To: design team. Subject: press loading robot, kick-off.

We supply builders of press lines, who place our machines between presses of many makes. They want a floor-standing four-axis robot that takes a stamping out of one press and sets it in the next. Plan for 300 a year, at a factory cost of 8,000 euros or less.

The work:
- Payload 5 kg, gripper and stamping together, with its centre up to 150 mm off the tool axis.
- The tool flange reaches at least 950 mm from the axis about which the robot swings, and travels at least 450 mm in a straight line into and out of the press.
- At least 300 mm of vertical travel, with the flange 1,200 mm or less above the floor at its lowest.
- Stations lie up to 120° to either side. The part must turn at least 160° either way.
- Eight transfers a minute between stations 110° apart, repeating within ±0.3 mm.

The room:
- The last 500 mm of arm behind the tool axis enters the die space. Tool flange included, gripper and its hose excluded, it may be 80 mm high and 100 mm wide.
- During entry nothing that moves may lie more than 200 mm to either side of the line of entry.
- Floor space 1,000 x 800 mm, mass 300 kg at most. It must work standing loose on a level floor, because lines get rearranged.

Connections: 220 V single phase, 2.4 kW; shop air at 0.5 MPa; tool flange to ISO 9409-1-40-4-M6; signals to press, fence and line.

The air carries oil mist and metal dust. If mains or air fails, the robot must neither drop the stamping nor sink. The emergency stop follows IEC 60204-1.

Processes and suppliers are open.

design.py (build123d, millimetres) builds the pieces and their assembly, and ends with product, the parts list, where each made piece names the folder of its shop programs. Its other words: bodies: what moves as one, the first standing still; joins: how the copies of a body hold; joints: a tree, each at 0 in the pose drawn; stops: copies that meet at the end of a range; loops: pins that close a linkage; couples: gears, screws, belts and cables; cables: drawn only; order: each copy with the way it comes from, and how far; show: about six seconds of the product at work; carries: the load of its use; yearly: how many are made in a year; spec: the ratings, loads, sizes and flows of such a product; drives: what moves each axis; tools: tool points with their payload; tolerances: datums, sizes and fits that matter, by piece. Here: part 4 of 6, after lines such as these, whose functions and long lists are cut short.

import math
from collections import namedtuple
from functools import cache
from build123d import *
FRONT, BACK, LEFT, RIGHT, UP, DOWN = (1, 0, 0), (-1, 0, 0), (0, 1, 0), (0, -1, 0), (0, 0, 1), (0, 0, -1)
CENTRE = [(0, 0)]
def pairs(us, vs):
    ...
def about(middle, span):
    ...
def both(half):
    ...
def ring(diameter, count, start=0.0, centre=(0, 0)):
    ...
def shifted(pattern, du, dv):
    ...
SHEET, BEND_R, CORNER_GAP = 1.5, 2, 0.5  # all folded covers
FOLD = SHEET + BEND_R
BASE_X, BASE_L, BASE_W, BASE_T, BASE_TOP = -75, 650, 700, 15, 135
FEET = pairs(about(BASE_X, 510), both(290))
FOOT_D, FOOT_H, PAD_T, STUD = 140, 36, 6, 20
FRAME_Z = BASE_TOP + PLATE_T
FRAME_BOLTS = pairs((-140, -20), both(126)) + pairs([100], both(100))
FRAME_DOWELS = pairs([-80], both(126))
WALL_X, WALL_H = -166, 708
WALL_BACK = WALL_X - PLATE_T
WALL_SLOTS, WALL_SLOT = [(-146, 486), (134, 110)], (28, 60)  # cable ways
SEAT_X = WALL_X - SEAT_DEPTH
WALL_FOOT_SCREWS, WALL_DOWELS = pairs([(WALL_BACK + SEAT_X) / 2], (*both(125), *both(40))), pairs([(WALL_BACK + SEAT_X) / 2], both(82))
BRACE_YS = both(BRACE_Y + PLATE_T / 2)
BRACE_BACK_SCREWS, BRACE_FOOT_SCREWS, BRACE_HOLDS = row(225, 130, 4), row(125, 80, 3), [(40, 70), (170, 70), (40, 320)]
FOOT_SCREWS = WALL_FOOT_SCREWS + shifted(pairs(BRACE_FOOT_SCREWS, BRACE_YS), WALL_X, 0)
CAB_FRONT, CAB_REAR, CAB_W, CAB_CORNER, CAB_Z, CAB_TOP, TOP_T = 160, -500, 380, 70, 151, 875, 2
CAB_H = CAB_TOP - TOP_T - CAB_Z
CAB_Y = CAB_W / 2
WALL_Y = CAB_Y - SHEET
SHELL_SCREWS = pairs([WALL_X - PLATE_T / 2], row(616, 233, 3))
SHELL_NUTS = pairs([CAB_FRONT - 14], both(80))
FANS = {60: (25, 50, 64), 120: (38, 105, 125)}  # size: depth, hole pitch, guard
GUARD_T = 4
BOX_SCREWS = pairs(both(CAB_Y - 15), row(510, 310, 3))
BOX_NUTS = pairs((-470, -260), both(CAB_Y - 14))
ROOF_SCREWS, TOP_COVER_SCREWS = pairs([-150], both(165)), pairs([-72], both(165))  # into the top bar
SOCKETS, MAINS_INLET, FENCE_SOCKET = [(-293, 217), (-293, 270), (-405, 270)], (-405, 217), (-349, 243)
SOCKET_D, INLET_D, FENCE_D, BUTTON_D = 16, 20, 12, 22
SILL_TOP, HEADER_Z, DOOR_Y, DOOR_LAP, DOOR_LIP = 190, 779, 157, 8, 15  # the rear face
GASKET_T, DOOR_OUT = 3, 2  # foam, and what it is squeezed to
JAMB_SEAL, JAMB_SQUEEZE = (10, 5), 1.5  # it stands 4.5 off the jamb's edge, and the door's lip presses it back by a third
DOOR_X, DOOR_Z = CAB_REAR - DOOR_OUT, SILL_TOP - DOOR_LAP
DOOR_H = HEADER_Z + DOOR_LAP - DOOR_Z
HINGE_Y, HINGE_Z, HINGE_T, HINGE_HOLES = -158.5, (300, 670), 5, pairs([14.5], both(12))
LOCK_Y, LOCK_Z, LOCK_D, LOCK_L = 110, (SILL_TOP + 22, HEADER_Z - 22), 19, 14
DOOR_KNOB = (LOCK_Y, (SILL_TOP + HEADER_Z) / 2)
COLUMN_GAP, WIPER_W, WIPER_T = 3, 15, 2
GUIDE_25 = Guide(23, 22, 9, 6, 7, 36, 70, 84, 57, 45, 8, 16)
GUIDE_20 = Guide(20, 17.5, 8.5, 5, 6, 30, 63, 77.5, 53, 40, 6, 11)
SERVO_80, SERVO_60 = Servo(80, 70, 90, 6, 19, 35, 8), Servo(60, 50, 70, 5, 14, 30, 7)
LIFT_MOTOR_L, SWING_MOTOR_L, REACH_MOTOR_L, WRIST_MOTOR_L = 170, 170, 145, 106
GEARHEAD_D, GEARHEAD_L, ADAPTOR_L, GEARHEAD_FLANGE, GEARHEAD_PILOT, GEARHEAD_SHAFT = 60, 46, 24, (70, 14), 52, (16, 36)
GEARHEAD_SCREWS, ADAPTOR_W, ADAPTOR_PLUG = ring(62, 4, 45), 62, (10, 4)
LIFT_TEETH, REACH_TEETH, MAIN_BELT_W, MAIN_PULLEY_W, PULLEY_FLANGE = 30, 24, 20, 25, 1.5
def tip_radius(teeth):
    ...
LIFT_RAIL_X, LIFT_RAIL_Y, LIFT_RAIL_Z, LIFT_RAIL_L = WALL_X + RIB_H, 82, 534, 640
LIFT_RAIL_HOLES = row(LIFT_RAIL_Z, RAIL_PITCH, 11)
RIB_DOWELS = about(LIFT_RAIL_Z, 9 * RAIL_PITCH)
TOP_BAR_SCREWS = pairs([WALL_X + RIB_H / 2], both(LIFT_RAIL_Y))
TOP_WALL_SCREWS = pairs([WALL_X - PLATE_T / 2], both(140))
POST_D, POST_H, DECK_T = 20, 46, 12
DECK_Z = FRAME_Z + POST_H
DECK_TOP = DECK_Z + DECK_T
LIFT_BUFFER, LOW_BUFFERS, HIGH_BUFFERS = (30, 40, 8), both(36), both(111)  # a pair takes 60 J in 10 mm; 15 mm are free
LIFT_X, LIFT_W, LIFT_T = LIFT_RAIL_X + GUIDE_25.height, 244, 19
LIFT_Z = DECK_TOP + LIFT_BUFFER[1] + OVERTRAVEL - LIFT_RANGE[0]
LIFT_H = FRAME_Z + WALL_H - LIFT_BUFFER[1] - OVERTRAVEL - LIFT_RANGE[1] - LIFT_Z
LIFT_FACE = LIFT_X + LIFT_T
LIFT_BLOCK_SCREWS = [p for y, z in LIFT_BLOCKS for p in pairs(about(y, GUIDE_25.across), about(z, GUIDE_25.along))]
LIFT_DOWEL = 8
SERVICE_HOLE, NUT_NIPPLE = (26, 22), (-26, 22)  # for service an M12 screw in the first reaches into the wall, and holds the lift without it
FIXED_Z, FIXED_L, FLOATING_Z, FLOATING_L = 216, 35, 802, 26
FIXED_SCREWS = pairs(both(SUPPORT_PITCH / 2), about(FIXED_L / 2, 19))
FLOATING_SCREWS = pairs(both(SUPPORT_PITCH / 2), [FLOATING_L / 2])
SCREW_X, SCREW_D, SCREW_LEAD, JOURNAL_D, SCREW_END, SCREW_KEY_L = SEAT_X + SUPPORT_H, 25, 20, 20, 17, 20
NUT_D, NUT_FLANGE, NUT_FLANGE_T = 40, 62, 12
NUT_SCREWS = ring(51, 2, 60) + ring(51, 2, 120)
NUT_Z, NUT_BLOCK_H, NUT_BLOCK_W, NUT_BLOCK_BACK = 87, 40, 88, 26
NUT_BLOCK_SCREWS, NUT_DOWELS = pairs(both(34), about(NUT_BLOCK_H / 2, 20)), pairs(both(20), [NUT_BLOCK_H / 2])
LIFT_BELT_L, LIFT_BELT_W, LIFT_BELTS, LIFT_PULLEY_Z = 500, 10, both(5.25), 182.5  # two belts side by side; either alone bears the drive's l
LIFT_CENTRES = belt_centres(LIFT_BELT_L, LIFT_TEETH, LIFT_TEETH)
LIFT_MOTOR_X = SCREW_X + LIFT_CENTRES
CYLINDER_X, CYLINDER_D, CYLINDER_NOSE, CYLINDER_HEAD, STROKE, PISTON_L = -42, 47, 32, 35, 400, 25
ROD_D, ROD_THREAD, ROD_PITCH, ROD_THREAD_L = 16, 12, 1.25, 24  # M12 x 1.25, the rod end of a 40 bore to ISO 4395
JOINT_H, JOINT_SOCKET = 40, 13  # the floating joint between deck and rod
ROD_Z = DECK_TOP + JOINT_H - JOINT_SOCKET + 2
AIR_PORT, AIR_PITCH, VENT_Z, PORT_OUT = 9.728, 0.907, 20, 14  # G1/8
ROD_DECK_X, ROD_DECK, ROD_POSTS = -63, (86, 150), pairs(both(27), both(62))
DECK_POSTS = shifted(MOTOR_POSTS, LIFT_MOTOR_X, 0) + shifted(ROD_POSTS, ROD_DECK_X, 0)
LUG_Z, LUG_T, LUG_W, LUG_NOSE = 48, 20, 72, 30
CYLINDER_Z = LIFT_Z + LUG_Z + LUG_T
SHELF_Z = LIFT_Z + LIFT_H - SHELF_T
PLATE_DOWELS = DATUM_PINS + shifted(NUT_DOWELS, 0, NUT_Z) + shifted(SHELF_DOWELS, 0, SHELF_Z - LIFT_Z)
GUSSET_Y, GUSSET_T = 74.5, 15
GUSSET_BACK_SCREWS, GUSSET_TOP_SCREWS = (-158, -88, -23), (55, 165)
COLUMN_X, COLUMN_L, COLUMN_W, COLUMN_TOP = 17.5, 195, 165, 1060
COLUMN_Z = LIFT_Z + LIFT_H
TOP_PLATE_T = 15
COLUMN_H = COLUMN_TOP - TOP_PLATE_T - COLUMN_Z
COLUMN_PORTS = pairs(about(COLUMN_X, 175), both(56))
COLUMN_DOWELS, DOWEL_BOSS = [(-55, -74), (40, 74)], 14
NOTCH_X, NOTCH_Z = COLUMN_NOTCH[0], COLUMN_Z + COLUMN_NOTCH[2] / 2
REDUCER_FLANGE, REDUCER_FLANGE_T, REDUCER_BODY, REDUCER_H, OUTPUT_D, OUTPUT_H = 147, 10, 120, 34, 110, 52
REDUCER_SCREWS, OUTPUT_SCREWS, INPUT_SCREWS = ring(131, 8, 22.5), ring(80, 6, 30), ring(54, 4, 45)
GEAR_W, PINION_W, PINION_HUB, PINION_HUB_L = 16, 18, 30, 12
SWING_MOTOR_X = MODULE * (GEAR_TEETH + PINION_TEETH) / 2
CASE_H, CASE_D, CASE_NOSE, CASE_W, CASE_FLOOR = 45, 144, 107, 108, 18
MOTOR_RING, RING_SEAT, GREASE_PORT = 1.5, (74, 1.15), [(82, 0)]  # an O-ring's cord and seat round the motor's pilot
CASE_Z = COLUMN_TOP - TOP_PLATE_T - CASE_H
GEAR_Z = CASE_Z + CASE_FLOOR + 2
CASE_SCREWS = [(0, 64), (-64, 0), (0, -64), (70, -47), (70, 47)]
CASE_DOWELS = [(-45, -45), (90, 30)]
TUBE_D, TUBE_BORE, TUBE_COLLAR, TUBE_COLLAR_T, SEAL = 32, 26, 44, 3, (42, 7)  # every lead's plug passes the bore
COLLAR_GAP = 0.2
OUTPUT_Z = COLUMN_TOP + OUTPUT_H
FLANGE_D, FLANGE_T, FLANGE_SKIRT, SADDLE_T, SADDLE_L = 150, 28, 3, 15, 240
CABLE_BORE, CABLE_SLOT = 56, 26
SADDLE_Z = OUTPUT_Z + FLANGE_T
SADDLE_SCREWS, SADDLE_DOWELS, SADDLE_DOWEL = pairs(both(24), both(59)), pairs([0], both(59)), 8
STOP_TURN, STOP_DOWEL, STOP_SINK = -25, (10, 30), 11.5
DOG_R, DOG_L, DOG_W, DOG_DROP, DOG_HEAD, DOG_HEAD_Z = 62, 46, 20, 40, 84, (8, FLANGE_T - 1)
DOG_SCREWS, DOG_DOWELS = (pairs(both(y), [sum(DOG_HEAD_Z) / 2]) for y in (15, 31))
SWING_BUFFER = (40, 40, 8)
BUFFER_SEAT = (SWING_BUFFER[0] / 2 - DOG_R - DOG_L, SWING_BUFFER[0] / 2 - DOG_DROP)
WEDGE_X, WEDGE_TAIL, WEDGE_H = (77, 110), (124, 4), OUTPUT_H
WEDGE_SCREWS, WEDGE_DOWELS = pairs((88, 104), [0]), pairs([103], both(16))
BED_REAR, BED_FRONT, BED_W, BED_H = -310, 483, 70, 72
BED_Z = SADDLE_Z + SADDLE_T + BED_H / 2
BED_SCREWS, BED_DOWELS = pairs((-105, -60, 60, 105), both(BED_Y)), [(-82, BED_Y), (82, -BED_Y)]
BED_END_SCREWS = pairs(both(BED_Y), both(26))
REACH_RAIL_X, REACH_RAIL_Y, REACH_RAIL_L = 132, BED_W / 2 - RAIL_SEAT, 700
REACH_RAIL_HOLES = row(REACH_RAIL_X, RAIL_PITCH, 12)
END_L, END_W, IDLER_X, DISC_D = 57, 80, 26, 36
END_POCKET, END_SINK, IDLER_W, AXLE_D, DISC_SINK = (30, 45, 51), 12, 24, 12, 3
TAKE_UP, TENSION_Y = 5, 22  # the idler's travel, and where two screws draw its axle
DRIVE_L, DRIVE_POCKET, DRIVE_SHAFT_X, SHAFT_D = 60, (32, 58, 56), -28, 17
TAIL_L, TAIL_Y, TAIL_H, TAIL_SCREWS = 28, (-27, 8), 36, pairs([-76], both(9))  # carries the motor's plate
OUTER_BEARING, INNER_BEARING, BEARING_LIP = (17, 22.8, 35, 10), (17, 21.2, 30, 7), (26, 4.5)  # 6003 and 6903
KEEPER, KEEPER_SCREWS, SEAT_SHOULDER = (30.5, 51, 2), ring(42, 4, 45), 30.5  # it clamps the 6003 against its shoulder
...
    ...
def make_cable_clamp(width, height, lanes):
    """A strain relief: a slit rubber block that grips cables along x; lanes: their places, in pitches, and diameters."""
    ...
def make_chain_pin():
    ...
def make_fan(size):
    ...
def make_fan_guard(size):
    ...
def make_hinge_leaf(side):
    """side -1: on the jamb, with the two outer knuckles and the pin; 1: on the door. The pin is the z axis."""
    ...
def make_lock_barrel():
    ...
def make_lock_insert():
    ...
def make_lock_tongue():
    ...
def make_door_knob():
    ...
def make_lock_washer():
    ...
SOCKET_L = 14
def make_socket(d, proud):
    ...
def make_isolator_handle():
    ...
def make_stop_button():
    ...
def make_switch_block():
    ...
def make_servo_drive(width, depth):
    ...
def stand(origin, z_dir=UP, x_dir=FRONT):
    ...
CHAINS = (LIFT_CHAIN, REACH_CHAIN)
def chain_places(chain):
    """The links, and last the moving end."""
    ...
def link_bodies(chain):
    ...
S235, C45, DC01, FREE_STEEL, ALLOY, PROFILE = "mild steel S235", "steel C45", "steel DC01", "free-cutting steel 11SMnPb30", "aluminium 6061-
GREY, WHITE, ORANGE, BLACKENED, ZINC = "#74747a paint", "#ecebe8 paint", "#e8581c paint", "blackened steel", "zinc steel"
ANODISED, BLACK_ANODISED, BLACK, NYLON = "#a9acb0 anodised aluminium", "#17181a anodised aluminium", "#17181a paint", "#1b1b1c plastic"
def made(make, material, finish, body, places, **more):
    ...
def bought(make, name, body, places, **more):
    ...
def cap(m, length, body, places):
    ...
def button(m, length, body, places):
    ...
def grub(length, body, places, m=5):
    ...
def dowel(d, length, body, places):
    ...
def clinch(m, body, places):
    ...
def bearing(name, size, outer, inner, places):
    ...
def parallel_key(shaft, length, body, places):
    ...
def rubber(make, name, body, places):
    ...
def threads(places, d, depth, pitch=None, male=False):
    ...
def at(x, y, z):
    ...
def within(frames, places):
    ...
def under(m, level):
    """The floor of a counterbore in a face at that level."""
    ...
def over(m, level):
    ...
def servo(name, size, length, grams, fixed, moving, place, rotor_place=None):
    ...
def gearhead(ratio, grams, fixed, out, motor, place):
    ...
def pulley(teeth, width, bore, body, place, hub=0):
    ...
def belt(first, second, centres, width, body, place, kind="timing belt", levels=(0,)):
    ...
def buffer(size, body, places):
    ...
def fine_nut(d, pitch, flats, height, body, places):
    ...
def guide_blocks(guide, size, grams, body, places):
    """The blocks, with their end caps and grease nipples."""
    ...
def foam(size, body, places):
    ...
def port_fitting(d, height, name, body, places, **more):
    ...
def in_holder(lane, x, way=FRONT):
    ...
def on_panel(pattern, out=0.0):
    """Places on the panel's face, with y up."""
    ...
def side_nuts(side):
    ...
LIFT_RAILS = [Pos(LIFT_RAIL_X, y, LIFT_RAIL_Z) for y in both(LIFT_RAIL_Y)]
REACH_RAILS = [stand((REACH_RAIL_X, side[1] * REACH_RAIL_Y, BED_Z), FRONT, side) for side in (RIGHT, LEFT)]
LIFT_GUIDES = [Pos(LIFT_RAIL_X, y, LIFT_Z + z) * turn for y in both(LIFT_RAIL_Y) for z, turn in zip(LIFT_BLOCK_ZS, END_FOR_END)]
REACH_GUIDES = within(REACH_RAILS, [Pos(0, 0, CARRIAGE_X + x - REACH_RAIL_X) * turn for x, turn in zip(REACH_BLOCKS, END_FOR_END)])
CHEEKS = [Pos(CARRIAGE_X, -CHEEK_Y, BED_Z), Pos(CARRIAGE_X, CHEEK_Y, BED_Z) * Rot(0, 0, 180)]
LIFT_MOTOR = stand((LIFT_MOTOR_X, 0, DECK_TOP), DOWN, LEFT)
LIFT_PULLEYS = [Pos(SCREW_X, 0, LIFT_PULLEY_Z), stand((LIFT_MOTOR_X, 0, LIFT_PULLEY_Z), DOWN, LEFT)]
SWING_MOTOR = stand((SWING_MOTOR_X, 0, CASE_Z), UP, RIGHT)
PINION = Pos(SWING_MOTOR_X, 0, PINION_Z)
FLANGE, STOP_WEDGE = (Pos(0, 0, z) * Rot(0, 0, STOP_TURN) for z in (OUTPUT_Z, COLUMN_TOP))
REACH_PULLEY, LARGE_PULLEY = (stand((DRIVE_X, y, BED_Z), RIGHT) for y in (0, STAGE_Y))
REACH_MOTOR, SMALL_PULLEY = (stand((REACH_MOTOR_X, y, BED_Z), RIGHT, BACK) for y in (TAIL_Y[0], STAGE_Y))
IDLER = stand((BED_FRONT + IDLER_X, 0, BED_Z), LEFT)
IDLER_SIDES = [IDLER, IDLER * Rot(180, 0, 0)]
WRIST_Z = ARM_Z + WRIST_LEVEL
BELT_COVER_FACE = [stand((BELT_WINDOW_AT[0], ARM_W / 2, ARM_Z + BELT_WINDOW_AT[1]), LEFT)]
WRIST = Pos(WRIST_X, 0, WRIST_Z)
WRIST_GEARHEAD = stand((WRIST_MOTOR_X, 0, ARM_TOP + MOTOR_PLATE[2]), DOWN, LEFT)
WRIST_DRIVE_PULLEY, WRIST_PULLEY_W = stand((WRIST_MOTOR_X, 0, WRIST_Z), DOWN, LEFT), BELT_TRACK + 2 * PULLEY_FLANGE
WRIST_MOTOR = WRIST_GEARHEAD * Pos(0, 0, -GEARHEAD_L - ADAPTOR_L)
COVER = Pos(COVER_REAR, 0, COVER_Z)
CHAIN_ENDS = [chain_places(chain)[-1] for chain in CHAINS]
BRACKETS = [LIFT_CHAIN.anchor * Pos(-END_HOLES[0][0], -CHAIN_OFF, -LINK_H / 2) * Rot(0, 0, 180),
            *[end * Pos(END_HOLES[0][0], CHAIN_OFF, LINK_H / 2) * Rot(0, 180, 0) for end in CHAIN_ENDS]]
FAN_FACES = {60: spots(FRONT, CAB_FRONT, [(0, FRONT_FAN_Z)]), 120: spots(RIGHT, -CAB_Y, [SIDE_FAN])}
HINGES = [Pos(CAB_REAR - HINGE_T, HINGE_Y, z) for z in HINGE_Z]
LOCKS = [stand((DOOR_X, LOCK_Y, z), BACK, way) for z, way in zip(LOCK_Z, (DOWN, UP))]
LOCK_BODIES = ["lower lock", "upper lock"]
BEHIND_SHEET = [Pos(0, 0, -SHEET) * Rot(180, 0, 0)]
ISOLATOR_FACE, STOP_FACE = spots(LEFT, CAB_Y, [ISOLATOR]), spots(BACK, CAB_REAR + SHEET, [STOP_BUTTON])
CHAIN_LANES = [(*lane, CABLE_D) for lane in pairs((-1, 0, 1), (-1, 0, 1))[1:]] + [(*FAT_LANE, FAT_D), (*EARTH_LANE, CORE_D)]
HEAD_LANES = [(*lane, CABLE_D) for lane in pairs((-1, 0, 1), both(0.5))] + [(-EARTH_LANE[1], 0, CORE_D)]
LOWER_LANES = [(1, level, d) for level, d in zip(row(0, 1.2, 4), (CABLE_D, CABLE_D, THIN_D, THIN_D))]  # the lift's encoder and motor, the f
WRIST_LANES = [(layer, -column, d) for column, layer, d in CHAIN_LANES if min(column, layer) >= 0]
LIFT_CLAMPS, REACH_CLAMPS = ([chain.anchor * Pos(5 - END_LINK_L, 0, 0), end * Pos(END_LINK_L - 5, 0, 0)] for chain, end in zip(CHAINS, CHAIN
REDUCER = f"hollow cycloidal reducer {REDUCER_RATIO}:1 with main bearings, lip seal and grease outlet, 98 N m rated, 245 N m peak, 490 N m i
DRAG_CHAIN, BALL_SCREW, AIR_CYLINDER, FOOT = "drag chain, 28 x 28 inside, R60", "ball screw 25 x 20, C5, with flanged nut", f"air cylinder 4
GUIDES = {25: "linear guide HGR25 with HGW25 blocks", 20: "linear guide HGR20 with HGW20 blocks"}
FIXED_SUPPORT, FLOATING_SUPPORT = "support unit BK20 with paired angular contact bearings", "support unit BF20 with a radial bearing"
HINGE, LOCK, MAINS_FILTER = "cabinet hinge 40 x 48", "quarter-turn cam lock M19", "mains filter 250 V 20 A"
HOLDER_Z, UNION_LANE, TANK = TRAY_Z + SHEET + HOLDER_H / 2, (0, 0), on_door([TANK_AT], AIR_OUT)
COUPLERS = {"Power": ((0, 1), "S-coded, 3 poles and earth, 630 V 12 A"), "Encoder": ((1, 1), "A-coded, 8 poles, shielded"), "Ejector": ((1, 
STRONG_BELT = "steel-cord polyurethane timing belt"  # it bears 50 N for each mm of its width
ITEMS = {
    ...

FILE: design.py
    "Foot lock nut": bought(lambda: make_nut(STUD, 30, 18), "ISO4032 M20", "base", spots(DOWN, BASE_TOP - BASE_T, FEET), finish=BLACKENED),
    "Frame foot": made(make_frame_foot, S235, "#3a3c40 paint", "base", at(0, 0, BASE_TOP)),
    "Frame wall": made(make_frame_wall, S235, "#3a3c40 paint", "base", at(WALL_X, 0, FRAME_Z)),
    "Rail rib": made(make_rail_rib, S235, "#3a3c40 paint", "base", [Pos(WALL_X, y, FRAME_Z) for y in both(LIFT_RAIL_Y)]),
    "Frame brace": made(make_frame_brace, S235, "#3a3c40 paint", "base", [Pos(WALL_X, y, FRAME_Z) for y in BRACE_YS]),
    "Wall dowel": dowel(6, 16, "base", spots(DOWN, FRAME_Z + 9, WALL_DOWELS)),
    "Frame screw": cap(8, 25, "base", spots(DOWN, over(8, BASE_TOP), FOOT_SCREWS) + spots(BACK, over(8, WALL_BACK), shifted(pairs(BRACE_YS, BRACE_BACK_SCREWS), 0, FRAME_Z))),
    "Rib dowel": dowel(10, 24, "base", spots(FRONT, SEAT_X - 13, pairs(both(LIFT_RAIL_Y), RIB_DOWELS))),
    **{name: rubber(lambda lanes=lanes: make_slot_liner(lanes), "slit cable grommet 28 x 60", "base", at(WALL_X, y, FRAME_Z + z))
       for name, lanes, (y, z) in zip(("Slot liner", "Lower liner"), (CHAIN_LANES, LOWER_LANES), WALL_SLOTS)},
    "Frame dowel": dowel(10, 30, "base", spots(UP, BASE_TOP - BASE_T, FRAME_DOWELS)),
    "Frame bolt": cap(12, 30, "base", spots(UP, FRAME_Z, FRAME_BOLTS)),
    "Top bar": made(make_top_bar, S235, BLACKENED, "base", at(WALL_X, 0, FRAME_Z + WALL_H)),
    "Top bar screw": cap(8, 20, "base", spots(UP, under(8, CAB_TOP - TOP_T), TOP_BAR_SCREWS)),
    "Top wall screw": cap(6, 20, "base", spots(UP, under(6, CAB_TOP - TOP_T), TOP_WALL_SCREWS)),
    # lift drive
    "Lift rail": bought(lambda: make_rail(GUIDE_25, LIFT_RAIL_L), GUIDES[25], "base", LIFT_RAILS, material="steel"),
    "Lift rail screw": cap(6, 55, "base", spots(FRONT, LIFT_RAIL_X + GUIDE_25.rail_h - GUIDE_25.sink, pairs(both(LIFT_RAIL_Y), LIFT_RAIL_HOLES))),
    **dict(zip(("Lift block", "Lift block cap", "Lift nipple"), guide_blocks(GUIDE_25, 25, 590, "lift", LIFT_GUIDES))),
    "Ball screw": bought(make_ball_screw, BALL_SCREW, "lift screw", at(SCREW_X, 0, SCREW_Z), material="steel", threads=threads([Pos(0, 0, FIXED_Z - 1 - SCREW_Z)], JOURNAL_D, 14, 1, True)),
    "Ball nut": bought(make_ball_nut, BALL_SCREW, "lift", at(SCREW_X, 0, LIFT_Z + NUT_Z), material="steel"),
    "Nut block": made(make_nut_block, S235, BLACKENED, "lift", at(SCREW_X, 0, LIFT_Z + NUT_Z)),
    "Ball nut screw": cap(6, 25, "lift", spots(DOWN, LIFT_Z + NUT_Z - NUT_FLANGE_T, shifted(NUT_SCREWS, SCREW_X, 0))),
    "Fixed support": bought(lambda: make_support(FIXED_L, FIXED_SCREWS), FIXED_SUPPORT, "base", at(SCREW_X, 0, FIXED_Z), material="steel", finish=BLACKENED),
    "Fixed support rings": bought(lambda: make_support_rings(FIXED_L), FIXED_SUPPORT, "lift screw", at(SCREW_X, 0, FIXED_Z), material="steel"),
    "Floating support": bought(lambda: make_support(FLOATING_L, FLOATING_SCREWS), FLOATING_SUPPORT, "base", at(SCREW_X, 0, FLOATING_Z), material="steel", finish=BLACKENED),
    "Floating support rings": bought(lambda: make_support_rings(FLOATING_L), FLOATING_SUPPORT, "lift screw", at(SCREW_X, 0, FLOATING_Z), material="steel"),
    "Journal nut": bought(lambda: make_nut(JOURNAL_D, 30, JOURNAL_NUT_H), "lock nut RN20, M20 x 1, with a locking screw", "lift screw", at(SCREW_X, 0, SCREW_NUT_Z), material="steel", finish=BLACKENED,
                          threads=threads([Pos(0, 0, JOURNAL_NUT_H)], JOURNAL_D, JOURNAL_NUT_H, 1)),
    "Support screw": cap(8, 55, "base", spots(FRONT, under(8, SEAT_X + SUPPORT_SHOULDER), shifted(FIXED_SCREWS, 0, FIXED_Z) + shifted(FLOATING_SCREWS, 0, FLOATING_Z))),
    "Screw key": parallel_key(SCREW_END, SCREW_KEY_L, "lift screw", LIFT_PULLEYS[:1]),
    "Screw pulley": pulley(LIFT_TEETH, MAIN_PULLEY_W, SCREW_END, "lift screw", LIFT_PULLEYS[0]),
    "Screw pulley grub": grub(12, "lift screw", within(LIFT_PULLEYS[:1], spots(LEFT, SCREW_END / 2 + 12, CENTRE))),
    **dict(zip(("Lift motor", "Lift rotor"), servo("AC servo motor 80 mm, 220 V 1 kW, 3.18 N m, 3000 rpm, 24 V brake, absolute encoder", SERVO_80, LIFT_MOTOR_L, 4200, "base", "lift rotor", LIFT_MOTOR))),
    "Lift motor screw": cap(6, 20, "base", within([LIFT_MOTOR], spots(DOWN, -SERVO_80.flange, ring(SERVO_80.circle, 4, 45)))),
    "Lift pulley": pulley(LIFT_TEETH, MAIN_PULLEY_W, SERVO_80.shaft, "lift rotor", LIFT_PULLEYS[1]),
    "Lift pulley grub": grub(10, "lift rotor", within(LIFT_PULLEYS[1:], spots(LEFT, SERVO_80.shaft / 2 + 10, CENTRE))),
    "Lift belt": belt(LIFT_TEETH, LIFT_TEETH, LIFT_CENTRES, LIFT_BELT_W, "base", LIFT_PULLEYS[0], STRONG_BELT, LIFT_BELTS),
    "Deck post": made(make_deck_post, FREE_STEEL, ZINC, "base", spots(UP, FRAME_Z, DECK_POSTS)),
    "Motor deck": made(make_motor_deck, S235, BLACKENED, "base", at(LIFT_MOTOR_X, 0, DECK_Z)),
    "Rod deck": made(make_rod_deck, S235, BLACKENED, "base", at(ROD_DECK_X, 0, DECK_Z), threads=threads(at(CYLINDER_X - ROD_DECK_X, 0, DECK_T), ROD_THREAD, DECK_T, ROD_PITCH)),
    "Deck screw": cap(8, 70, "base", spots(UP, DECK_TOP, DECK_POSTS)),
    # lift carriage, energy store and column
    "Lift plate": made(make_lift_plate, S235, BLACKENED, "lift", at(LIFT_X, 0, LIFT_Z)),
    "Lift plate screw": cap(8, 25, "lift", spots(FRONT, under(8, LIFT_FACE), shifted(LIFT_BLOCK_SCREWS, 0, LIFT_Z) + shifted(NUT_BLOCK_SCREWS, 0, LIFT_Z + NUT_Z))),
    "Plate dowel": dowel(LIFT_DOWEL, 20, "lift", spots(BACK, LIFT_X + 11, shifted(PLATE_DOWELS[:4], 0, LIFT_Z)) + spots(FRONT, LIFT_FACE - 11, shifted(PLATE_DOWELS[4:], 0, LIFT_Z))),
    "Nut nipple": bought(make_grease_nipple, "grease nipple DIN 71412 A M6", "lift", spots(FRONT, LIFT_FACE, shifted([NUT_NIPPLE], 0, LIFT_Z)), material="brass", threads=threads([Pos()], 6, 5, male=True)),
    "Lift buffer": buffer(LIFT_BUFFER, "lift", spots(DOWN, LIFT_Z, pairs([LIFT_X + LIFT_T / 2], LOW_BUFFERS)) + spots(UP, LIFT_Z + LIFT_H, pairs([LIFT_X + LIFT_T / 2], HIGH_BUFFERS))),
    "Shelf": made(make_shelf, S235, BLACKENED, "lift", at(LIFT_FACE, 0, SHELF_Z)),
    "Gusset": made(make_gusset, S235, BLACKENED, "lift", [Pos(LIFT_FACE, y, SHELF_Z) for y in both(GUSSET_Y)]),
    "Cylinder lug": made(make_cylinder_lug, S235, BLACKENED, "lift", at(CYLINDER_X, 0, LIFT_Z + LUG_Z)),
    "Pedestal screw": cap(8, 25, "lift", spots(BACK, over(8, LIFT_X), shifted(pedestal_screws(), 0, LIFT_Z)) + spots(UP, under(8, COLUMN_Z), shifted(pairs(GUSSET_TOP_SCREWS, both(GUSSET_Y)), LIFT_FACE, 0))),
    "Air cylinder": bought(make_air_cylinder, AIR_CYLINDER, "lift", at(CYLINDER_X, 0, CYLINDER_Z), material="stainless steel", grams=980,
                           threads=threads([Pos(0, 0, -2)], CYLINDER_NOSE, 30, 2, True) + threads(spots(FRONT, CYLINDER_D / 2, [(0, VENT_Z)]), AIR_PORT, 9, AIR_PITCH)),
    "Silencer": port_fitting(13, 8, "sintered bronze silencer G1/8", "lift", spots(FRONT, CYLINDER_X + CYLINDER_D / 2, [(0, CYLINDER_Z + VENT_Z)])),
    "Piston rod": bought(make_piston_rod, AIR_CYLINDER, "base", at(CYLINDER_X, 0, ROD_Z), material="steel", finish="chrome", grams=850, threads=threads([Pos(0, 0, ROD_THREAD_L)], ROD_THREAD, ROD_THREAD_L, ROD_PITCH, True)),
    "Floating joint": bought(make_floating_joint, "floating joint M12 x 1.25 for a cylinder's rod", "base", at(CYLINDER_X, 0, DECK_TOP), material="steel", finish=ZINC,
                             threads=threads([Pos()], ROD_THREAD, DECK_T, ROD_PITCH, True) + threads([Pos(0, 0, JOINT_H)], ROD_THREAD, JOINT_SOCKET, ROD_PITCH)),
    "Nose nut": fine_nut(CYLINDER_NOSE, 2, 41, 8, "lift", spots(DOWN, CYLINDER_Z - LUG_T, [(CYLINDER_X, 0)])),
    "Rod nut": fine_nut(ROD_THREAD, ROD_PITCH, 18, 6, "base", at(CYLINDER_X, 0, DECK_TOP + JOINT_H)),
    "Column": made(make_column, PROFILE, "#b4b4b8 anodised aluminium", "lift", at(0, 0, COLUMN_Z)),
    "Column screw": cap(8, 40, "lift", spots(DOWN, SHELF_Z, COLUMN_PORTS)),
    "Column dowel": dowel(6, 16, "lift", spots(UP, COLUMN_Z - 9, COLUMN_DOWELS) + spots(DOWN, COLUMN_Z + COLUMN_H + 9, COLUMN_DOWELS)),
    "Notch grommet": rubber(make_notch_grommet, "slit cable grommet 52 x 32, for a wall of 5", "lift", spots(RIGHT, -COLUMN_W / 2, [(NOTCH_X, COLUMN_Z)])),
    "Top plate": made(make_top_plate, ALLOY, "#96969a anodised aluminium", "lift", at(0, 0, COLUMN_TOP - TOP_PLATE_T)),
    "Top plate screw": cap(8, 25, "lift", spots(UP, under(8, COLUMN_TOP), COLUMN_PORTS)),
    "Grease plug": grub(10, "lift", spots(UP, COLUMN_TOP, GREASE_PORT), 8),
    "Swing stop": made(make_swing_stop, C45, BLACKENED, "lift", [STOP_WEDGE]),
    "Swing stop dowel": dowel(*STOP_DOWEL, "lift", within([STOP_WEDGE], spots(UP, -STOP_DOWEL[1] / 2, WEDGE_DOWELS))),
    "Swing stop screw": cap(8, 55, "lift", within([STOP_WEDGE], spots(UP, WEDGE_H - STOP_SINK, WEDGE_SCREWS))),
    # swing
    "Reducer case": bought(make_reducer_case, REDUCER, "lift", at(0, 0, COLUMN_TOP), material="steel", finish=BLACKENED, grams=2100),
    "Reducer output": bought(make_reducer_output, REDUCER, "head", at(0, 0, COLUMN_TOP), material="steel", finish="#55565a paint", grams=2500, threads=threads(spots(UP, OUTPUT_H, OUTPUT_SCREWS), 8, 13)),
    "Reducer input": bought(make_reducer_input, REDUCER, "swing gear", at(0, 0, COLUMN_TOP), material="steel", threads=threads(spots(DOWN, INPUT_FACE, INPUT_SCREWS), 5, 11.5)),
    "Reducer screw": cap(6, 16, "lift", spots(UP, under(6, COLUMN_TOP + REDUCER_FLANGE_T), REDUCER_SCREWS)),
    "Swing gear": made(make_swing_gear, "case-hardening steel 16MnCr5", "steel", "swing gear", at(0, 0, GEAR_Z)),
    "Gear screw": cap(5, 20, "swing gear", spots(DOWN, over(5, GEAR_Z), INPUT_SCREWS)),
    "Swing pinion": made(make_swing_pinion, "case-hardening steel 16MnCr5", "steel", "swing rotor", [PINION]),
    "Pinion grub": grub(5, "swing rotor", within([PINION], spots(LEFT, SERVO_80.shaft / 2 + 5, [(0, PINION_HUB_L / 2)]))),
    "Gear case": made(make_gear_case, ALLOY, "aluminium", "lift", at(0, 0, CASE_Z)),
    "Case dowel": dowel(5, 16, "lift", spots(UP, CASE_Z + CASE_H - 8, CASE_DOWELS)),
    "Gear case screw": cap(6, 45, "lift", spots(DOWN, CASE_Z + 8, CASE_SCREWS)),
    "Tube seal": bought(make_shaft_seal, f"radial shaft seal {TUBE_D} x {SEAL[0]} x {SEAL[1]}", "lift", at(0, 0, CASE_Z + 1), material="rubber NBR", finish="black rubber"),
    **dict(zip(("Swing motor", "Swing rotor"), servo("AC servo motor 80 mm, 220 V 750 W, 2.39 N m, 3000 rpm, 24 V brake, oil seal, absolute encoder", SERVO_80, SWING_MOTOR_L, 3700, "lift", "swing rotor", SWING_MOTOR, Pos(SWING_MOTOR_X, 0, CASE_Z)))),
    "Swing motor screw": cap(6, 20, "lift", within([SWING_MOTOR], spots(DOWN, -SERVO_80.flange, ring(SERVO_80.circle, 4, 45)))),
    "Motor seal": bought(lambda: make_o_ring(SERVO_80.pilot, MOTOR_RING), f"ORING {SERVO_80.pilot}x{MOTOR_RING}", "lift", at(SWING_MOTOR_X, 0, CASE_Z + RING_SEAT[1] / 2), material="rubber NBR", finish="black rubber"),
    "Cable tube": made(make_cable_tube, C45, BLACKENED, "head", at(0, 0, OUTPUT_Z + COLLAR_GAP)),
    "Swing flange": made(make_swing_flange, ALLOY, "#c4c5c7 anodised aluminium", "head", [FLANGE]),
    "Swing flange screw": cap(8, 30, "head", spots(UP, under(8, SADDLE_Z), OUTPUT_SCREWS)),
    "Swing dog": made(make_swing_dog, C45, BLACKENED, "head", [FLANGE]),
    "Swing dog dowel": dowel(*STOP_DOWEL, "head", within([FLANGE], spots(BACK, STOP_DOWEL[1] / 2 - DOG_R, DOG_DOWELS))),
    "Swing dog screw": cap(8, 50, "head", within([FLANGE], spots(BACK, STOP_SINK - DOG_R - DOG_L, DOG_SCREWS))),
    "Swing buffer": buffer(SWING_BUFFER, "head", within([FLANGE], spots(RIGHT, -DOG_W / 2, [BUFFER_SEAT]) + spots(LEFT, DOG_W / 2, [BUFFER_SEAT]))),
    "Saddle": made(make_saddle, ALLOY, ANODISED, "head", at(0, 0, SADDLE_Z)),
    "Saddle grommet": rubber(lambda: make_cable_clamp(CABLE_SLOT, SADDLE_T, HEAD_LANES), "slit cable grommet 26 x 15", "head", at(CABLE_CLAMP_T - SADDLE_L / 2, 0, SADDLE_Z + SADDLE_T / 2)),
    "Saddle dowel": dowel(SADDLE_DOWEL, 24, "head", spots(UP, SADDLE_Z - 11, SADDLE_DOWELS)),
    "Saddle screw": cap(8, 20, "head", spots(UP, under(8, SADDLE_Z + SADDLE_T), SADDLE_SCREWS)),
    # reach module
    "Bed": made(make_bed, PROFILE, ANODISED, "head", at(0, 0, BED_Z)),
    "Bed dowel": dowel(8, 24, "head", spots(UP, TRAY_Z - 13, BED_DOWELS)),
    "Bed screw": cap(6, 20, "head", spots(DOWN, over(6, SADDLE_Z), BED_SCREWS)),
    "Reach rail": bought(lambda: make_rail(GUIDE_20, REACH_RAIL_L), GUIDES[20], "head", REACH_RAILS, material="steel"),
    "Reach rail screw": cap(5, 20, "head", within(REACH_RAILS, spots(FRONT, GUIDE_20.rail_h - GUIDE_20.sink, [(0, x - REACH_RAIL_X) for x in REACH_RAIL_HOLES]))),
    **dict(zip(("Reach block", "Reach block cap", "Reach nipple"), guide_blocks(GUIDE_20, 20, 400, "carriage", REACH_GUIDES))),
    "End block": made(make_end_block, ALLOY, BLACK_ANODISED, "head", at(BED_FRONT, 0, BED_Z)),
    "End block screw": cap(6, 60, "head", spots(FRONT, BED_FRONT + END_L - END_SINK, shifted(BED_END_SCREWS, 0, BED_Z))),
    "Idler": bought(make_idler, f"timing idler HTD 5M, {REACH_TEETH} teeth, bored for two 6001", "idler", [IDLER], material="aluminium"),
    **dict(zip(("Idler outer ring", "Idler inner ring"), bearing(6001, IDLER_BEARING, "idler", "head", within(IDLER_SIDES, at(0, 0, IDLER_W / 2 - IDLER_BEARING[3]))))),
    "Idler spacer": made(make_idler_spacer, FREE_STEEL, ZINC, "head", within([IDLER], at(0, 0, IDLER_BEARING[3] - IDLER_W / 2))),
    "Idler shim": bought(lambda: make_ring(AXLE_D + 0.1, 18, 2.8), "shim rings DIN 988 12 x 18, packed to 2.8", "head", within(IDLER_SIDES, at(0, 0, IDLER_W / 2)), material="steel"),
    "Idler axle": made(make_idler_axle, C45, "steel", "head", [IDLER]),
    "Tension screw": cap(5, 30, "head", spots(FRONT, under(5, BED_FRONT + END_L), pairs(both(TENSION_Y), [BED_Z]))),
    "Idler disc": made(make_idler_disc, FREE_STEEL, "#5c5c60 phosphated steel", "head", within(IDLER_SIDES, at(0, 0, END_W / 2 - DISC_SINK))),
    "Idler screw": button(5, 10, "head", within(IDLER_SIDES, at(0, 0, END_W / 2 + 1))),
    "Drive block": made(make_drive_block, ALLOY, BLACK_ANODISED, "head", at(BED_REAR, 0, BED_Z)),
    "Drive block screw": cap(6, 65, "head", spots(BACK, over(6, BED_REAR - DRIVE_L), shifted(BED_END_SCREWS, 0, BED_Z))),
    **dict(zip(("Left outer ring", "Left inner ring"), bearing(6903, INNER_BEARING, "head", "reach pulley", within([REACH_PULLEY], at(0, 0, INNER_FACE))))),
    **dict(zip(("Right outer ring", "Right inner ring"), bearing(6003, OUTER_BEARING, "head", "reach pulley", within([REACH_PULLEY], at(0, 0, OUTER_FACE - OUTER_BEARING[3]))))),
    "Bearing keeper": made(make_bearing_keeper, S235, ZINC, "head", within([REACH_PULLEY], at(0, 0, OUTER_FACE))),
    "Keeper screw": button(4, 8, "head", within([REACH_PULLEY], spots(UP, BED_W / 2, KEEPER_SCREWS))),
    "Drive shaft": made(make_drive_shaft, C45, "steel", "reach pulley", [REACH_PULLEY]),
    "Shaft spacer": made(make_shaft_spacer, FREE_STEEL, ZINC, "reach pulley", within([REACH_PULLEY], spots(DOWN, -MAIN_PULLEY_W / 2, CENTRE) + spots(UP, MAIN_PULLEY_W / 2, CENTRE))),
    "Pulley spacer": made(make_pulley_spacer, FREE_STEEL, ZINC, "reach pulley", within([REACH_PULLEY], at(0, 0, OUTER_FACE))),
    "Reach key": parallel_key(SHAFT_D, SCREW_KEY_L, "reach pulley", [REACH_PULLEY]),
    "Reach pulley": pulley(REACH_TEETH, MAIN_PULLEY_W, SHAFT_D, "reach pulley", REACH_PULLEY),
    "Large pulley key": parallel_key(SHAFT_D, STAGE_KEY_L, "reach pulley", [LARGE_PULLEY]),
    "Large pulley": pulley(LARGE_TEETH, STAGE_W, SHAFT_D, "reach pulley", LARGE_PULLEY),
    "Reach pulley grub": grub(6, "reach pulley", within([REACH_PULLEY, LARGE_PULLEY], spots(LEFT, SHAFT_D / 2 + 6, CENTRE))),

    "Reach plate": made(make_reach_plate, ALLOY, BLACK_ANODISED, "head", [stand((REACH_MOTOR_X, TAIL_Y[0], BED_Z), RIGHT)]),
    "Reach plate screw": cap(6, 20, "head", spots(RIGHT, TAIL_Y[0] - REACH_PLATE[2], shifted(TAIL_SCREWS, BED_REAR, BED_Z))),
    **dict(zip(("Reach motor", "Reach rotor"), servo("AC servo motor 60 mm, 220 V 400 W, 1.27 N m, 3000 rpm, high inertia, 24 V brake, absolute encoder", SERVO_60, REACH_MOTOR_L, 1800, "head", "reach rotor", REACH_MOTOR))),
    "Reach motor screw": cap(5, 14, "head", within([REACH_MOTOR], spots(DOWN, -SERVO_60.flange, ring(SERVO_60.circle, 4, 45)))),
    "Small pulley": pulley(SMALL_TEETH, STAGE_W, SERVO_60.shaft, "reach rotor", SMALL_PULLEY),
    "Small pulley grub": grub(SMALL_GRUB_L, "reach rotor", within([SMALL_PULLEY], spots(LEFT, SERVO_60.shaft / 2 + SMALL_GRUB_L, CENTRE))),
    "Reduction belt": belt(SMALL_TEETH, LARGE_TEETH, STAGE_CENTRES, STAGE_BELT_W, "head", stand((REACH_MOTOR_X, STAGE_Y, BED_Z), LEFT)),
    "Reach belt": belt(REACH_TEETH, REACH_TEETH, REACH_CENTRES, MAIN_BELT_W, "head", stand((DRIVE_X, 0, BED_Z), LEFT), "open-ended timing belt"),
    "Rear stop": made(make_rear_stop, ALLOY, BLACK_ANODISED, "head", at(STOP_X, 0, BED_Z + BED_H / 2)),
    "Rear stop screw": cap(5, 12, "head", spots(UP, under(5, BED_Z + BED_H / 2 + STOP_T), shifted(STOP_SCREWS, STOP_X, 0))),
    "Cheek": made(make_cheek, ALLOY, ANODISED, "carriage", CHEEKS),
    "Cheek screw": cap(6, 16, "carriage", within(CHEEKS, spots(RIGHT, over(6, -CHEEK_T), REACH_BLOCK_SCREWS))),
    "Carriage plate": made(make_carriage_plate, ALLOY, ANODISED, "carriage", at(CARRIAGE_X, 0, CARRIAGE_Z)),
    "Carriage screw": cap(5, 16, "carriage", spots(UP, under(5, ARM_Z), shifted(pairs(CHEEK_SCREWS, both(CARRIAGE_Y - CHEEK_T / 2)), CARRIAGE_X, 0))),
    "Clamp bar": made(make_clamp_bar, ALLOY, ANODISED, "carriage", at(CLAMP_X, 0, BED_Z + BELT_TOP)),
    "Clamp plate": made(make_clamp_plate, ALLOY, "aluminium", "carriage", at(CLAMP_X, 0, BED_Z + tip_radius(REACH_TEETH)), threads=threads(spots(UP, 0, CLAMP_SCREWS), 4, CLAMP_PLATE[1])),
    "Clamp screw": cap(4, 20, "carriage", spots(UP, under(4, CARRIAGE_Z), shifted(CLAMP_SCREWS, CLAMP_X, 0))),
    "Bar screw": cap(6, 25, "carriage", spots(UP, ARM_Z + ARM_WALL, BAR_SCREWS)),
    "Hole plug": bought(make_hole_plug, "snap-in hole plug 11", "carriage", spots(UP, ARM_TOP, BAR_SCREWS), material="TPE", finish="#8d9092 plastic"),
    "Reach buffer": buffer(REACH_BUFFER, "carriage", [p for way in (FRONT, BACK) for p in spots(way, CLAMP_X + way[0] * CLAMP_L / 2, shifted(REACH_BUFFERS, 0, BED_Z + BELT_TOP))]),
    # covers of the module
    "Tray arm": made(make_tray_arm, S235, ZINC, "head", spots(UP, TRAY_Z, pairs(TRAY_ARMS, [0]))),
    "Tray arm screw": cap(5, 16, "head", spots(DOWN, TRAY_Z - TRAY_ARM_T, [p for x in TRAY_ARMS for p in shifted(TRAY_ARM_SCREWS, x, 0)])),
    "Tray": made(make_tray, DC01, ORANGE, "head", at(TRAY_REAR, REACH_CHAIN_Y, TRAY_Z)),
    "Tray screw": button(5, 8, "head", spots(UP, TRAY_Z + SHEET, shifted(TRAY_SCREWS, TRAY_ARMS[0], 0))),
    "Coupler holder": rubber(make_coupler_holder, "slit cable holder 47 x 40", "head", at(HOLDER_X, REACH_CHAIN_Y, HOLDER_Z)),
    **{f"{name} {half}": bought(make, f"M12 cable plug and socket, IEC 61076-2, {kind}", "head", in_holder(lane, COUPLER_X, way), material="PA6-GF30 V0", finish=NYLON, grams=20)
       for name, (lane, kind) in COUPLERS.items() for half, make, way in (("plug", make_coupler_plug, FRONT), ("socket", make_coupler_socket, BACK))},
    "Hose union": bought(make_hose_union, "straight push-in union for 6 mm tube", "head", in_holder(UNION_LANE, HOLDER_X), material="PBT-GF30", finish=NYLON),
    "Drive pan": made(make_drive_pan, DC01, ORANGE, "head", [COVER]),
    "Pan nut": clinch(4, "head", within([COVER], spots(LEFT, 2 * SHEET - COVER_Y, COVER_SCREWS) + spots(RIGHT, COVER_Y - 2 * SHEET, COVER_SCREWS + HOOD_FLOOR_SCREWS))),
    "Baffle": made(make_baffle, S235, BLACK, "head", [COVER]),
    "Baffle grommet": rubber(lambda: make_cable_clamp(BAFFLE_NOTCH, SADDLE_T, [(0, z, CABLE_D) for z in both(0.5)]), "slit cable grommet 14 x 15", "head", at(COVER_REAR + BAFFLE_X[1] - BAFFLE_T / 2, LANE, TRAY_Z - SADDLE_T / 2)),
    "Pan spacer": made(make_pan_spacer, FREE_STEEL, ZINC, "head", spots(UP, COVER_Z + SHEET + BAFFLE_T, PAN_SCREWS)),
    "Pan screw": button(5, 45, "head", spots(DOWN, COVER_Z, PAN_SCREWS)),
    "Drive cover": made(make_drive_cover, DC01, ORANGE, "head", [COVER]),
    "Cover nut": clinch(4, "head", within([COVER], spots(DOWN, COVER_H - SHEET, HOOD_SCREWS))),
    "Cover screw": button(4, 6, "head", within([COVER], spots(RIGHT, -COVER_Y, COVER_SCREWS) + spots(LEFT, COVER_Y, COVER_SCREWS))),
    "Motor hood": made(make_motor_hood, DC01, ORANGE, "head", within([COVER], at(0, COVER_Y, COVER_H + SHEET))),
    "Hood floor": made(make_hood_floor, DC01, ORANGE, "head", [COVER]),
    "Hood screw": button(4, 6, "head", within([COVER], spots(UP, COVER_H + SHEET, HOOD_SCREWS) + spots(LEFT, COVER_Y, HOOD_FLOOR_SCREWS))),
    # arm and wrist
    "Arm": made(make_arm, PROFILE, "#8d9092 anodised aluminium", "carriage", at(0, 0, ARM_Z)),
    "Arm dowel": dowel(5, 12, "carriage", spots(UP, ARM_Z - 8, ARM_DOWELS)),
    "Arm screw": cap(6, 12, "carriage", spots(UP, ARM_Z + ARM_WALL, ARM_SCREWS)),
    "Arm plug": bought(make_arm_plug, "tube plug 80 x 50", "carriage", at(ARM_REAR, 0, ARM_Z + ARM_H / 2), material="HDPE", finish="#77797b plastic"),
    "Wrist block": made(make_wrist_block, ALLOY, ANODISED, "carriage", [WRIST]),
    "Wrist block screw": button(5, 12, "carriage", spots(UP, ARM_TOP, shifted(BLOCK_SCREWS, WRIST_X, 0))),
    **dict(zip(("Wrist outer ring", "Wrist inner ring"), bearing(6805, WRIST_BEARING, "carriage", "spindle", within([WRIST], spots(DOWN, -BEARING_Z, CENTRE) + spots(UP, BEARING_Z, CENTRE))))),
    "Spindle": made(make_spindle, C45, "steel", "spindle", [WRIST]),
    "Spindle spacer": made(make_spindle_spacer, FREE_STEEL, "steel", "spindle", within([WRIST], at(0, 0, -BEARING_Z) + at(0, 0, SPINDLE_PULLEY_W / 2))),
    "Spindle pulley": bought(make_spindle_pulley, f"timing pulley HTD 5M, {WRIST_TEETH} teeth, bore 25", "spindle", [WRIST], material="aluminium",
                             threads=threads(spots(BACK, -tip_radius(WRIST_TEETH), CENTRE), 6, tip_radius(WRIST_TEETH) - WRIST_BEARING[0] / 2)),
    "Spindle grub": grub(16, "spindle", within([WRIST], spots(BACK, SPINDLE_FLAT[1] - WRIST_BEARING[0] / 2 - 16, CENTRE)), 6),
    "Spindle shim": bought(lambda: make_ring(SPINDLE_SHIM[0] + 0.1, *SPINDLE_SHIM[1:]), "shim ring DIN 988 20 x 28 x 1", "spindle", within([WRIST], at(0, 0, SPINDLE_SEAT)), material="steel"),
    "Spindle nut": bought(make_spindle_nut, "bearing nut KM4, M20 x 1", "spindle", within([WRIST], at(0, 0, SPINDLE_TOP - SPINDLE_NUT[1])), material="steel", finish=BLACKENED,
                          threads=threads([Pos(0, 0, SPINDLE_NUT[1])], SPINDLE_THREAD, SPINDLE_NUT[1], 1)),
    "Wrist cap": made(make_wrist_cap, ALLOY, "#d5d6d8 anodised aluminium", "carriage", at(WRIST_X, 0, ARM_TOP)),
    "Wrist cap screw": button(4, 10, "carriage", spots(UP, ARM_TOP + CAP_T, shifted(CAP_SCREWS, WRIST_X, 0))),
    "Vacuum fitting": bought(make_fitting, "push-in fitting M5 for 6 mm tube", "carriage", within([WRIST], spots(BACK, -BLOCK_BACK, [(VACUUM_Y, VACUUM_Z)]) + spots(LEFT, BLOCK_Y, [(VACUUM_X, VACUUM_Z)])),
                             material="brass", finish="nickel", threads=threads([Pos()], 5, 4, male=True)),
    "Motor plate": made(make_motor_plate, ALLOY, BLACK_ANODISED, "carriage", at(WRIST_MOTOR_X, 0, ARM_TOP)),
    "Rivet nut": bought(make_rivet_nut, "blind rivet nut M5, knurled, with a flush head", "carriage", spots(UP, ARM_TOP, MOTOR_PLATE_SCREWS), material="steel", finish=ZINC, set=True,
                        threads=threads([Pos(0, 0, -ARM_WALL - 1)], 5, RIVET_NUT[1] - ARM_WALL - 1)),
    "Motor plate screw": cap(5, 20, "carriage", spots(UP, ARM_TOP + MOTOR_PLATE[2], MOTOR_PLATE_SCREWS)),
    "Belt cover": made(make_belt_cover, DC01, "#8d9092 paint", "carriage", BELT_COVER_FACE),
    "Belt cover screw": button(4, 6, "carriage", within(BELT_COVER_FACE, spots(UP, SHEET, BELT_COVER_SCREWS))),
    **dict(zip(("Wrist gearhead", "Wrist adaptor", "Adaptor plug", "Wrist carrier", "Wrist sun"), gearhead(WRIST_RATIO, 1400, "carriage", "wrist pulley", "wrist rotor", WRIST_GEARHEAD))),
    "Wrist gearhead screw": button(5, 12, "carriage", within([WRIST_GEARHEAD], spots(UP, MOTOR_PLATE[2] - BUTTON_SINK[1], GEARHEAD_SCREWS))),
    **dict(zip(("Wrist motor", "Wrist rotor"), servo("AC servo motor 60 mm, 220 V 400 W, 1.27 N m, 3000 rpm, high inertia, absolute encoder", SERVO_60, WRIST_MOTOR_L, 1300, "carriage", "wrist rotor", WRIST_MOTOR))),
    "Wrist motor screw": cap(5, 16, "carriage", within([WRIST_MOTOR], spots(DOWN, -SERVO_60.flange, ring(SERVO_60.circle, 4, 45)))),
    "Wrist pulley": pulley(WRIST_DRIVE_TEETH, WRIST_PULLEY_W, GEARHEAD_SHAFT[0], "wrist pulley", WRIST_DRIVE_PULLEY, WRIST_HUB),
    "Wrist pulley grub": grub(6, "wrist pulley", within([WRIST_DRIVE_PULLEY], spots(LEFT, GEARHEAD_SHAFT[0] / 2 + 6, [(0, -(WRIST_PULLEY_W + WRIST_HUB) / 2)]))),
    "Wrist belt": belt(WRIST_DRIVE_TEETH, WRIST_TEETH, WRIST_X - WRIST_MOTOR_X, WRIST_BELT_W, "carriage", Pos(WRIST_MOTOR_X, 0, WRIST_Z), STRONG_BELT),
    "Ejector": bought(make_ejector, "self-holding vacuum ejector, 24 V: latching supply valve that only the blow-off valve resets, vacuum check valve, filter and vacuum switch", "carriage",
                      at(EJECTOR_X, EJECTOR_Y, ARM_TOP), material="PBT-GF30", finish="#c9cbcc plastic", grams=160),
    "Ejector screw": cap(4, 8, "carriage", spots(UP, ARM_TOP + 4, shifted(EJECTOR_SCREWS, EJECTOR_X, EJECTOR_Y))),
    "Hose grommet": rubber(lambda: make_grommet(HOSE_HOLE_D, ARM_WALL), "rubber grommet 11 x 7, for a wall of 4", "carriage", spots(UP, ARM_TOP, [HOSE_HOLE])),
    "Cable grommet": rubber(lambda: make_grommet(VALVE_HOLE[2], SHEET), "rubber grommet 20 x 16, for a wall of 1.5", "carriage", spots(FRONT, ARM_REAR + VALVE_BOX_L, shifted([VALVE_HOLE[:2]], 0, ARM_TOP))),
    "Valve box": made(make_valve_box, DC01, ORANGE, "carriage", at(ARM_REAR, 0, ARM_TOP)),
    "Valve box screw": button(4, 6, "carriage", [p for side in (RIGHT, LEFT) for p in spots(side, side[1] * (ARM_W / 2 + SHEET), shifted(VALVE_SCREWS, ARM_REAR, ARM_TOP))]),
    # drag chains
    "Chain bracket": made(make_chain_bracket, S235, BLACK, ["base", "lift", "carriage"], BRACKETS),
    "Bracket nut": clinch(5, ["base", "base", "lift", "lift", "carriage", "carriage"], within(BRACKETS, spots(DOWN, -BRACKET_T, [(0, y - CHAIN_OFF) for _, y in END_HOLES]))),
    "Bracket screw": cap(5, 12, ["base", "base", "lift", "lift", "carriage", "carriage"], within(BRACKETS, spots(RIGHT, -BRACKET_T, BRACKET_HOLES))),
    "Chain anchor": bought(lambda: make_chain_end(-1), DRAG_CHAIN, [c.fixed for c in CHAINS], [c.anchor for c in CHAINS], material="PA6-GF30", finish=NYLON),
    "Chain end": bought(lambda: make_chain_end(1), DRAG_CHAIN, [c.moving for c in CHAINS], CHAIN_ENDS, material="PA6-GF30", finish=NYLON),
    "Lift cable clamp": rubber(lambda: make_cable_clamp(LINK_INSIDE, LINK_H - 2 * LINK_BAR, CHAIN_LANES), DRAG_CHAIN, ["base", "lift"], LIFT_CLAMPS),
    "Reach cable clamp": rubber(lambda: make_cable_clamp(LINK_INSIDE, LINK_H - 2 * LINK_BAR, WRIST_LANES), DRAG_CHAIN, ["head", "carriage"], REACH_CLAMPS),
    "Chain link": bought(make_chain_link, DRAG_CHAIN, [b for c in CHAINS for b in link_bodies(c)], [p for c in CHAINS for p in chain_places(c)[:-1]], material="PA6-GF30", finish=NYLON),
    "Chain pin": bought(make_chain_pin, DRAG_CHAIN, [b for c in CHAINS for b in link_bodies(c) + [c.moving] for _ in range(2)],
                        within([p for c in CHAINS for p in chain_places(c)], spots(LEFT, LINK_INSIDE / 2, CENTRE) + spots(RIGHT, -LINK_INSIDE / 2, CENTRE)), material="acetal (POM)", finish="#e6e2d2 plastic"),
    "Anchor screw": button(5, 10, ["base", "base", "head", "head"], within([c.anchor for c in CHAINS], spots(UP, LINK_BAR - LINK_H / 2, [(-x, y) for x, y in END_HOLES]))),
    "Chain end screw": button(5, 10, ["lift", "lift", "carriage", "carriage"], within(CHAIN_ENDS, spots(DOWN, LINK_H / 2 - LINK_BAR, END_HOLES))),
    # cabinet
    "Shell": made(make_shell, DC01, WHITE, "base", at(0, 0, CAB_Z)),
    "Shell nut": clinch(5, "base", spots(DOWN, CAB_Z + CAB_H - SHEET, SHELL_NUTS)),
    "Shell screw": button(5, 10, "base", spots(RIGHT, -CAB_Y, SHELL_SCREWS) + spots(LEFT, CAB_Y, SHELL_SCREWS)),
    "Top cover": made(make_top_cover, DC01, WHITE, "base", at(0, 0, CAB_TOP - TOP_T)),
    "Roof": made(make_roof, DC01, WHITE, "base", at(0, 0, CAB_TOP - TOP_T)),
    "Wiper": made(make_wiper, "rubber NBR", "black rubber", "base", at(COLUMN_X, 0, CAB_TOP - TOP_T - WIPER_T)),
    "Top cover screw": button(5, 8, "base", spots(UP, CAB_TOP, ROOF_SCREWS + TOP_COVER_SCREWS + BOX_NUTS + SHELL_NUTS)),
    "Front fan": bought(lambda: make_fan(60), "fan 60 x 25, 24 V 2 W", "base", within(FAN_FACES[60], at(0, 0, -SHEET)), material="PBT-GF30", finish=NYLON, grams=65),
    "Front fan guard": bought(lambda: make_fan_guard(60), "filter guard for a 60 mm fan", "base", FAN_FACES[60], material="ABS", finish=NYLON),
    "Side fan": bought(lambda: make_fan(120), "fan 120 x 38, 24 V 7 W", "base", within(FAN_FACES[120], at(0, 0, -SHEET)), material="PBT-GF30", finish=NYLON, grams=260),
    "Side fan guard": bought(lambda: make_fan_guard(120), "filter guard for a 120 mm fan", "base", FAN_FACES[120], material="ABS", finish=NYLON),
    "Fan screw": bought(make_fan_screw, "TAPPING 4.2x13", "base", [p for size, (_, pitch, _) in FANS.items() for p in within(FAN_FACES[size], spots(UP, GUARD_T, pairs(both(pitch / 2), both(pitch / 2))))], finish=BLACKENED),
    "Fan side": made(make_fan_side, DC01, WHITE, "base", at(WALL_BACK, -CAB_Y, CAB_Z)),
    "Vent side": made(make_vent_side, DC01, WHITE, "base", at(WALL_BACK, CAB_Y, CAB_Z)),
    "Box floor": made(make_box_floor, DC01, WHITE, "base", at(WALL_BACK, 0, FLOOR_Z)),
    "Header": made(make_header, DC01, WHITE, "base", at(CAB_REAR + SHEET, 0, HEADER_Z)),
    "Fan side nut": clinch(5, "base", side_nuts(-1)),
    "Vent side nut": clinch(5, "base", side_nuts(1)),
    "Box screw": cap(5, 20, "base", spots(FRONT, WALL_X, BOX_SCREWS)),
    "Door": made(make_door, DC01, WHITE, "door", at(DOOR_X, 0, DOOR_Z)),
    "Door gasket": foam((GASKET_T, 2 * (DOOR_Y - FOLD - 1), DOOR_LAP), "door", [Pos(DOOR_X + SHEET, 0, z) for z in about(DOOR_Z + DOOR_H / 2, DOOR_H - DOOR_LAP)]),
    "Jamb seal": foam((*JAMB_SEAL[::-1], HEADER_Z - SILL_TOP - 2), "base", [Pos(CAB_REAR + SHEET, y, DOOR_Z + DOOR_H / 2) for y in both(DOOR_Y - JAMB_SQUEEZE + JAMB_SEAL[0] / 2)]),
    "Door knob": bought(make_door_knob, "knob 24, M4", "door", spots(BACK, DOOR_X, [DOOR_KNOB]), material="aluminium", finish=BLACK, threads=threads(spots(DOWN, 0, CENTRE), 4, 9)),
    "Knob screw": button(4, 8, "door", spots(FRONT, DOOR_X + SHEET, [DOOR_KNOB])),
    "Jamb leaf": bought(lambda: make_hinge_leaf(-1), HINGE, "base", HINGES, material="zinc", finish=BLACK),
    "Door leaf": bought(lambda: make_hinge_leaf(1), HINGE, "door", HINGES, material="zinc", finish=BLACK),
    "Jamb nut": clinch(5, "base", spots(FRONT, CAB_REAR + SHEET, hinge_screws(-1))),
    "Door nut": clinch(5, "door", spots(FRONT, DOOR_X + SHEET, hinge_screws(1) + AIR_SCREWS)),
    "Hinge screw": button(5, 10, ["base"] * 4 + ["door"] * 4, spots(BACK, CAB_REAR - HINGE_T, hinge_screws(-1) + hinge_screws(1))),
    "Lock barrel": bought(make_lock_barrel, LOCK, "door", LOCKS, material="zinc", finish="chrome", threads=threads([Pos()], LOCK_D, LOCK_L, 1, True)),
    "Lock insert": bought(make_lock_insert, LOCK, LOCK_BODIES, LOCKS, material="zinc", finish="chrome", threads=threads(spots(DOWN, -LOCK_L - 2.5, CENTRE), 4, 9)),
    "Lock nut": fine_nut(LOCK_D, 1, 22, 4, "door", within(LOCKS, BEHIND_SHEET)),
    "Lock tongue": bought(make_lock_tongue, "cranked cam for a quarter-turn lock, 35 long", LOCK_BODIES, LOCKS, material="steel", finish=ZINC),
    "Lock washer": bought(make_lock_washer, "large washer ISO 7093 M4", LOCK_BODIES, within(LOCKS, spots(DOWN, -LOCK_L - 2.6, CENTRE)), material="steel", finish=ZINC),
    "Lock screw": button(4, 8, LOCK_BODIES, within(LOCKS, spots(DOWN, -LOCK_L - 3.6, CENTRE))),
    # sockets and switches
    "Signal socket": bought(lambda: make_socket(SOCKET_D, 8), "circular socket M16, 19 poles, each of the three keyed differently", "base", spots(LEFT, CAB_Y, SOCKETS), material="zinc", finish=BLACK, threads=threads([Pos()], SOCKET_D, SOCKET_L, 1, True)),
    "Socket nut": fine_nut(SOCKET_D, 1, 19, 4, "base", spots(RIGHT, WALL_Y, SOCKETS)),
    "Mains inlet": bought(lambda: make_socket(INLET_D, 26), "keyed mains inlet M20, 250 V 20 A, 2 poles and earth", "base", spots(LEFT, CAB_Y, [MAINS_INLET]), material="PA6-GF30 V0", finish=NYLON,
                          threads=threads([Pos()], INLET_D, SOCKET_L, 1, True)),
    "Inlet nut": fine_nut(INLET_D, 1, 24, 4, "base", spots(RIGHT, WALL_Y, [MAINS_INLET])),
    "Fence socket": bought(lambda: make_socket(FENCE_D, 12), "circular socket M12, A-coded, 8 poles", "base", spots(LEFT, CAB_Y, [FENCE_SOCKET]), material="zinc", finish=BLACK, threads=threads([Pos()], FENCE_D, SOCKET_L, 1, True)),
    "Fence socket nut": fine_nut(FENCE_D, 1, 16, 4, "base", spots(RIGHT, WALL_Y, [FENCE_SOCKET])),
    "Isolator handle": bought(make_isolator_handle, "rotary handle 22 mm", "base", ISOLATOR_FACE, material="PA6", finish="#3c3d3f plastic", threads=threads([Pos()], BUTTON_D, 12, 1, True)),
    "Isolator": bought(make_switch_block, "isolator switch, 2 poles, 250 V 25 A", "base", within(ISOLATOR_FACE, at(0, 0, -SHEET)), material="PA6-GF30 V0", finish=NYLON, grams=110, threads=threads([Pos()], BUTTON_D, 14, 1)),
    "Stop button": bought(make_stop_button, "emergency stop mushroom head 22 mm", "base", STOP_FACE, material="PA6", finish="#c8201a plastic", threads=threads([Pos()], BUTTON_D, 12, 1, True)),
    "Stop contacts": bought(make_switch_block, "switch block, 2 normally closed contacts, 24 V 3 A", "base", within(STOP_FACE, at(0, 0, -SHEET)), material="PA6-GF30 V0", finish=NYLON, grams=50, threads=threads([Pos()], BUTTON_D, 14, 1)),
    # electrical panel
    "Panel": made(make_panel, "galvanised steel DX51D", ZINC, "base", at(PANEL_X, 0, PANEL_Z)),
    "Panel nut": clinch(4, "base", spots(FRONT, PANEL_X + PANEL_T, PANEL_NUTS)),
    "Panel spacer": made(make_panel_spacer, FREE_STEEL, ZINC, "base", spots(BACK, WALL_BACK, PANEL_SCREWS)),
    "Panel screw": cap(6, 25, "base", spots(BACK, PANEL_X, PANEL_SCREWS)),
    "Large drive": bought(lambda: make_servo_drive(*LARGE_DRIVE), "servo drive 220 V 1 kW, 6 A rated, 18 A peak, with dynamic brake and a built-in braking resistor of 25 ohm 80 W", "base", on_panel(LARGE_DRIVES), material="PC-ABS V0", finish="#2b2d31 plastic", grams=1500),
    "Small drive": bought(lambda: make_servo_drive(*SMALL_DRIVE), "servo drive 220 V 400 W, 2.8 A rated, 8.4 A peak, with dynamic brake", "base", on_panel(SMALL_DRIVES), material="PC-ABS V0", finish="#2b2d31 plastic", grams=1000),
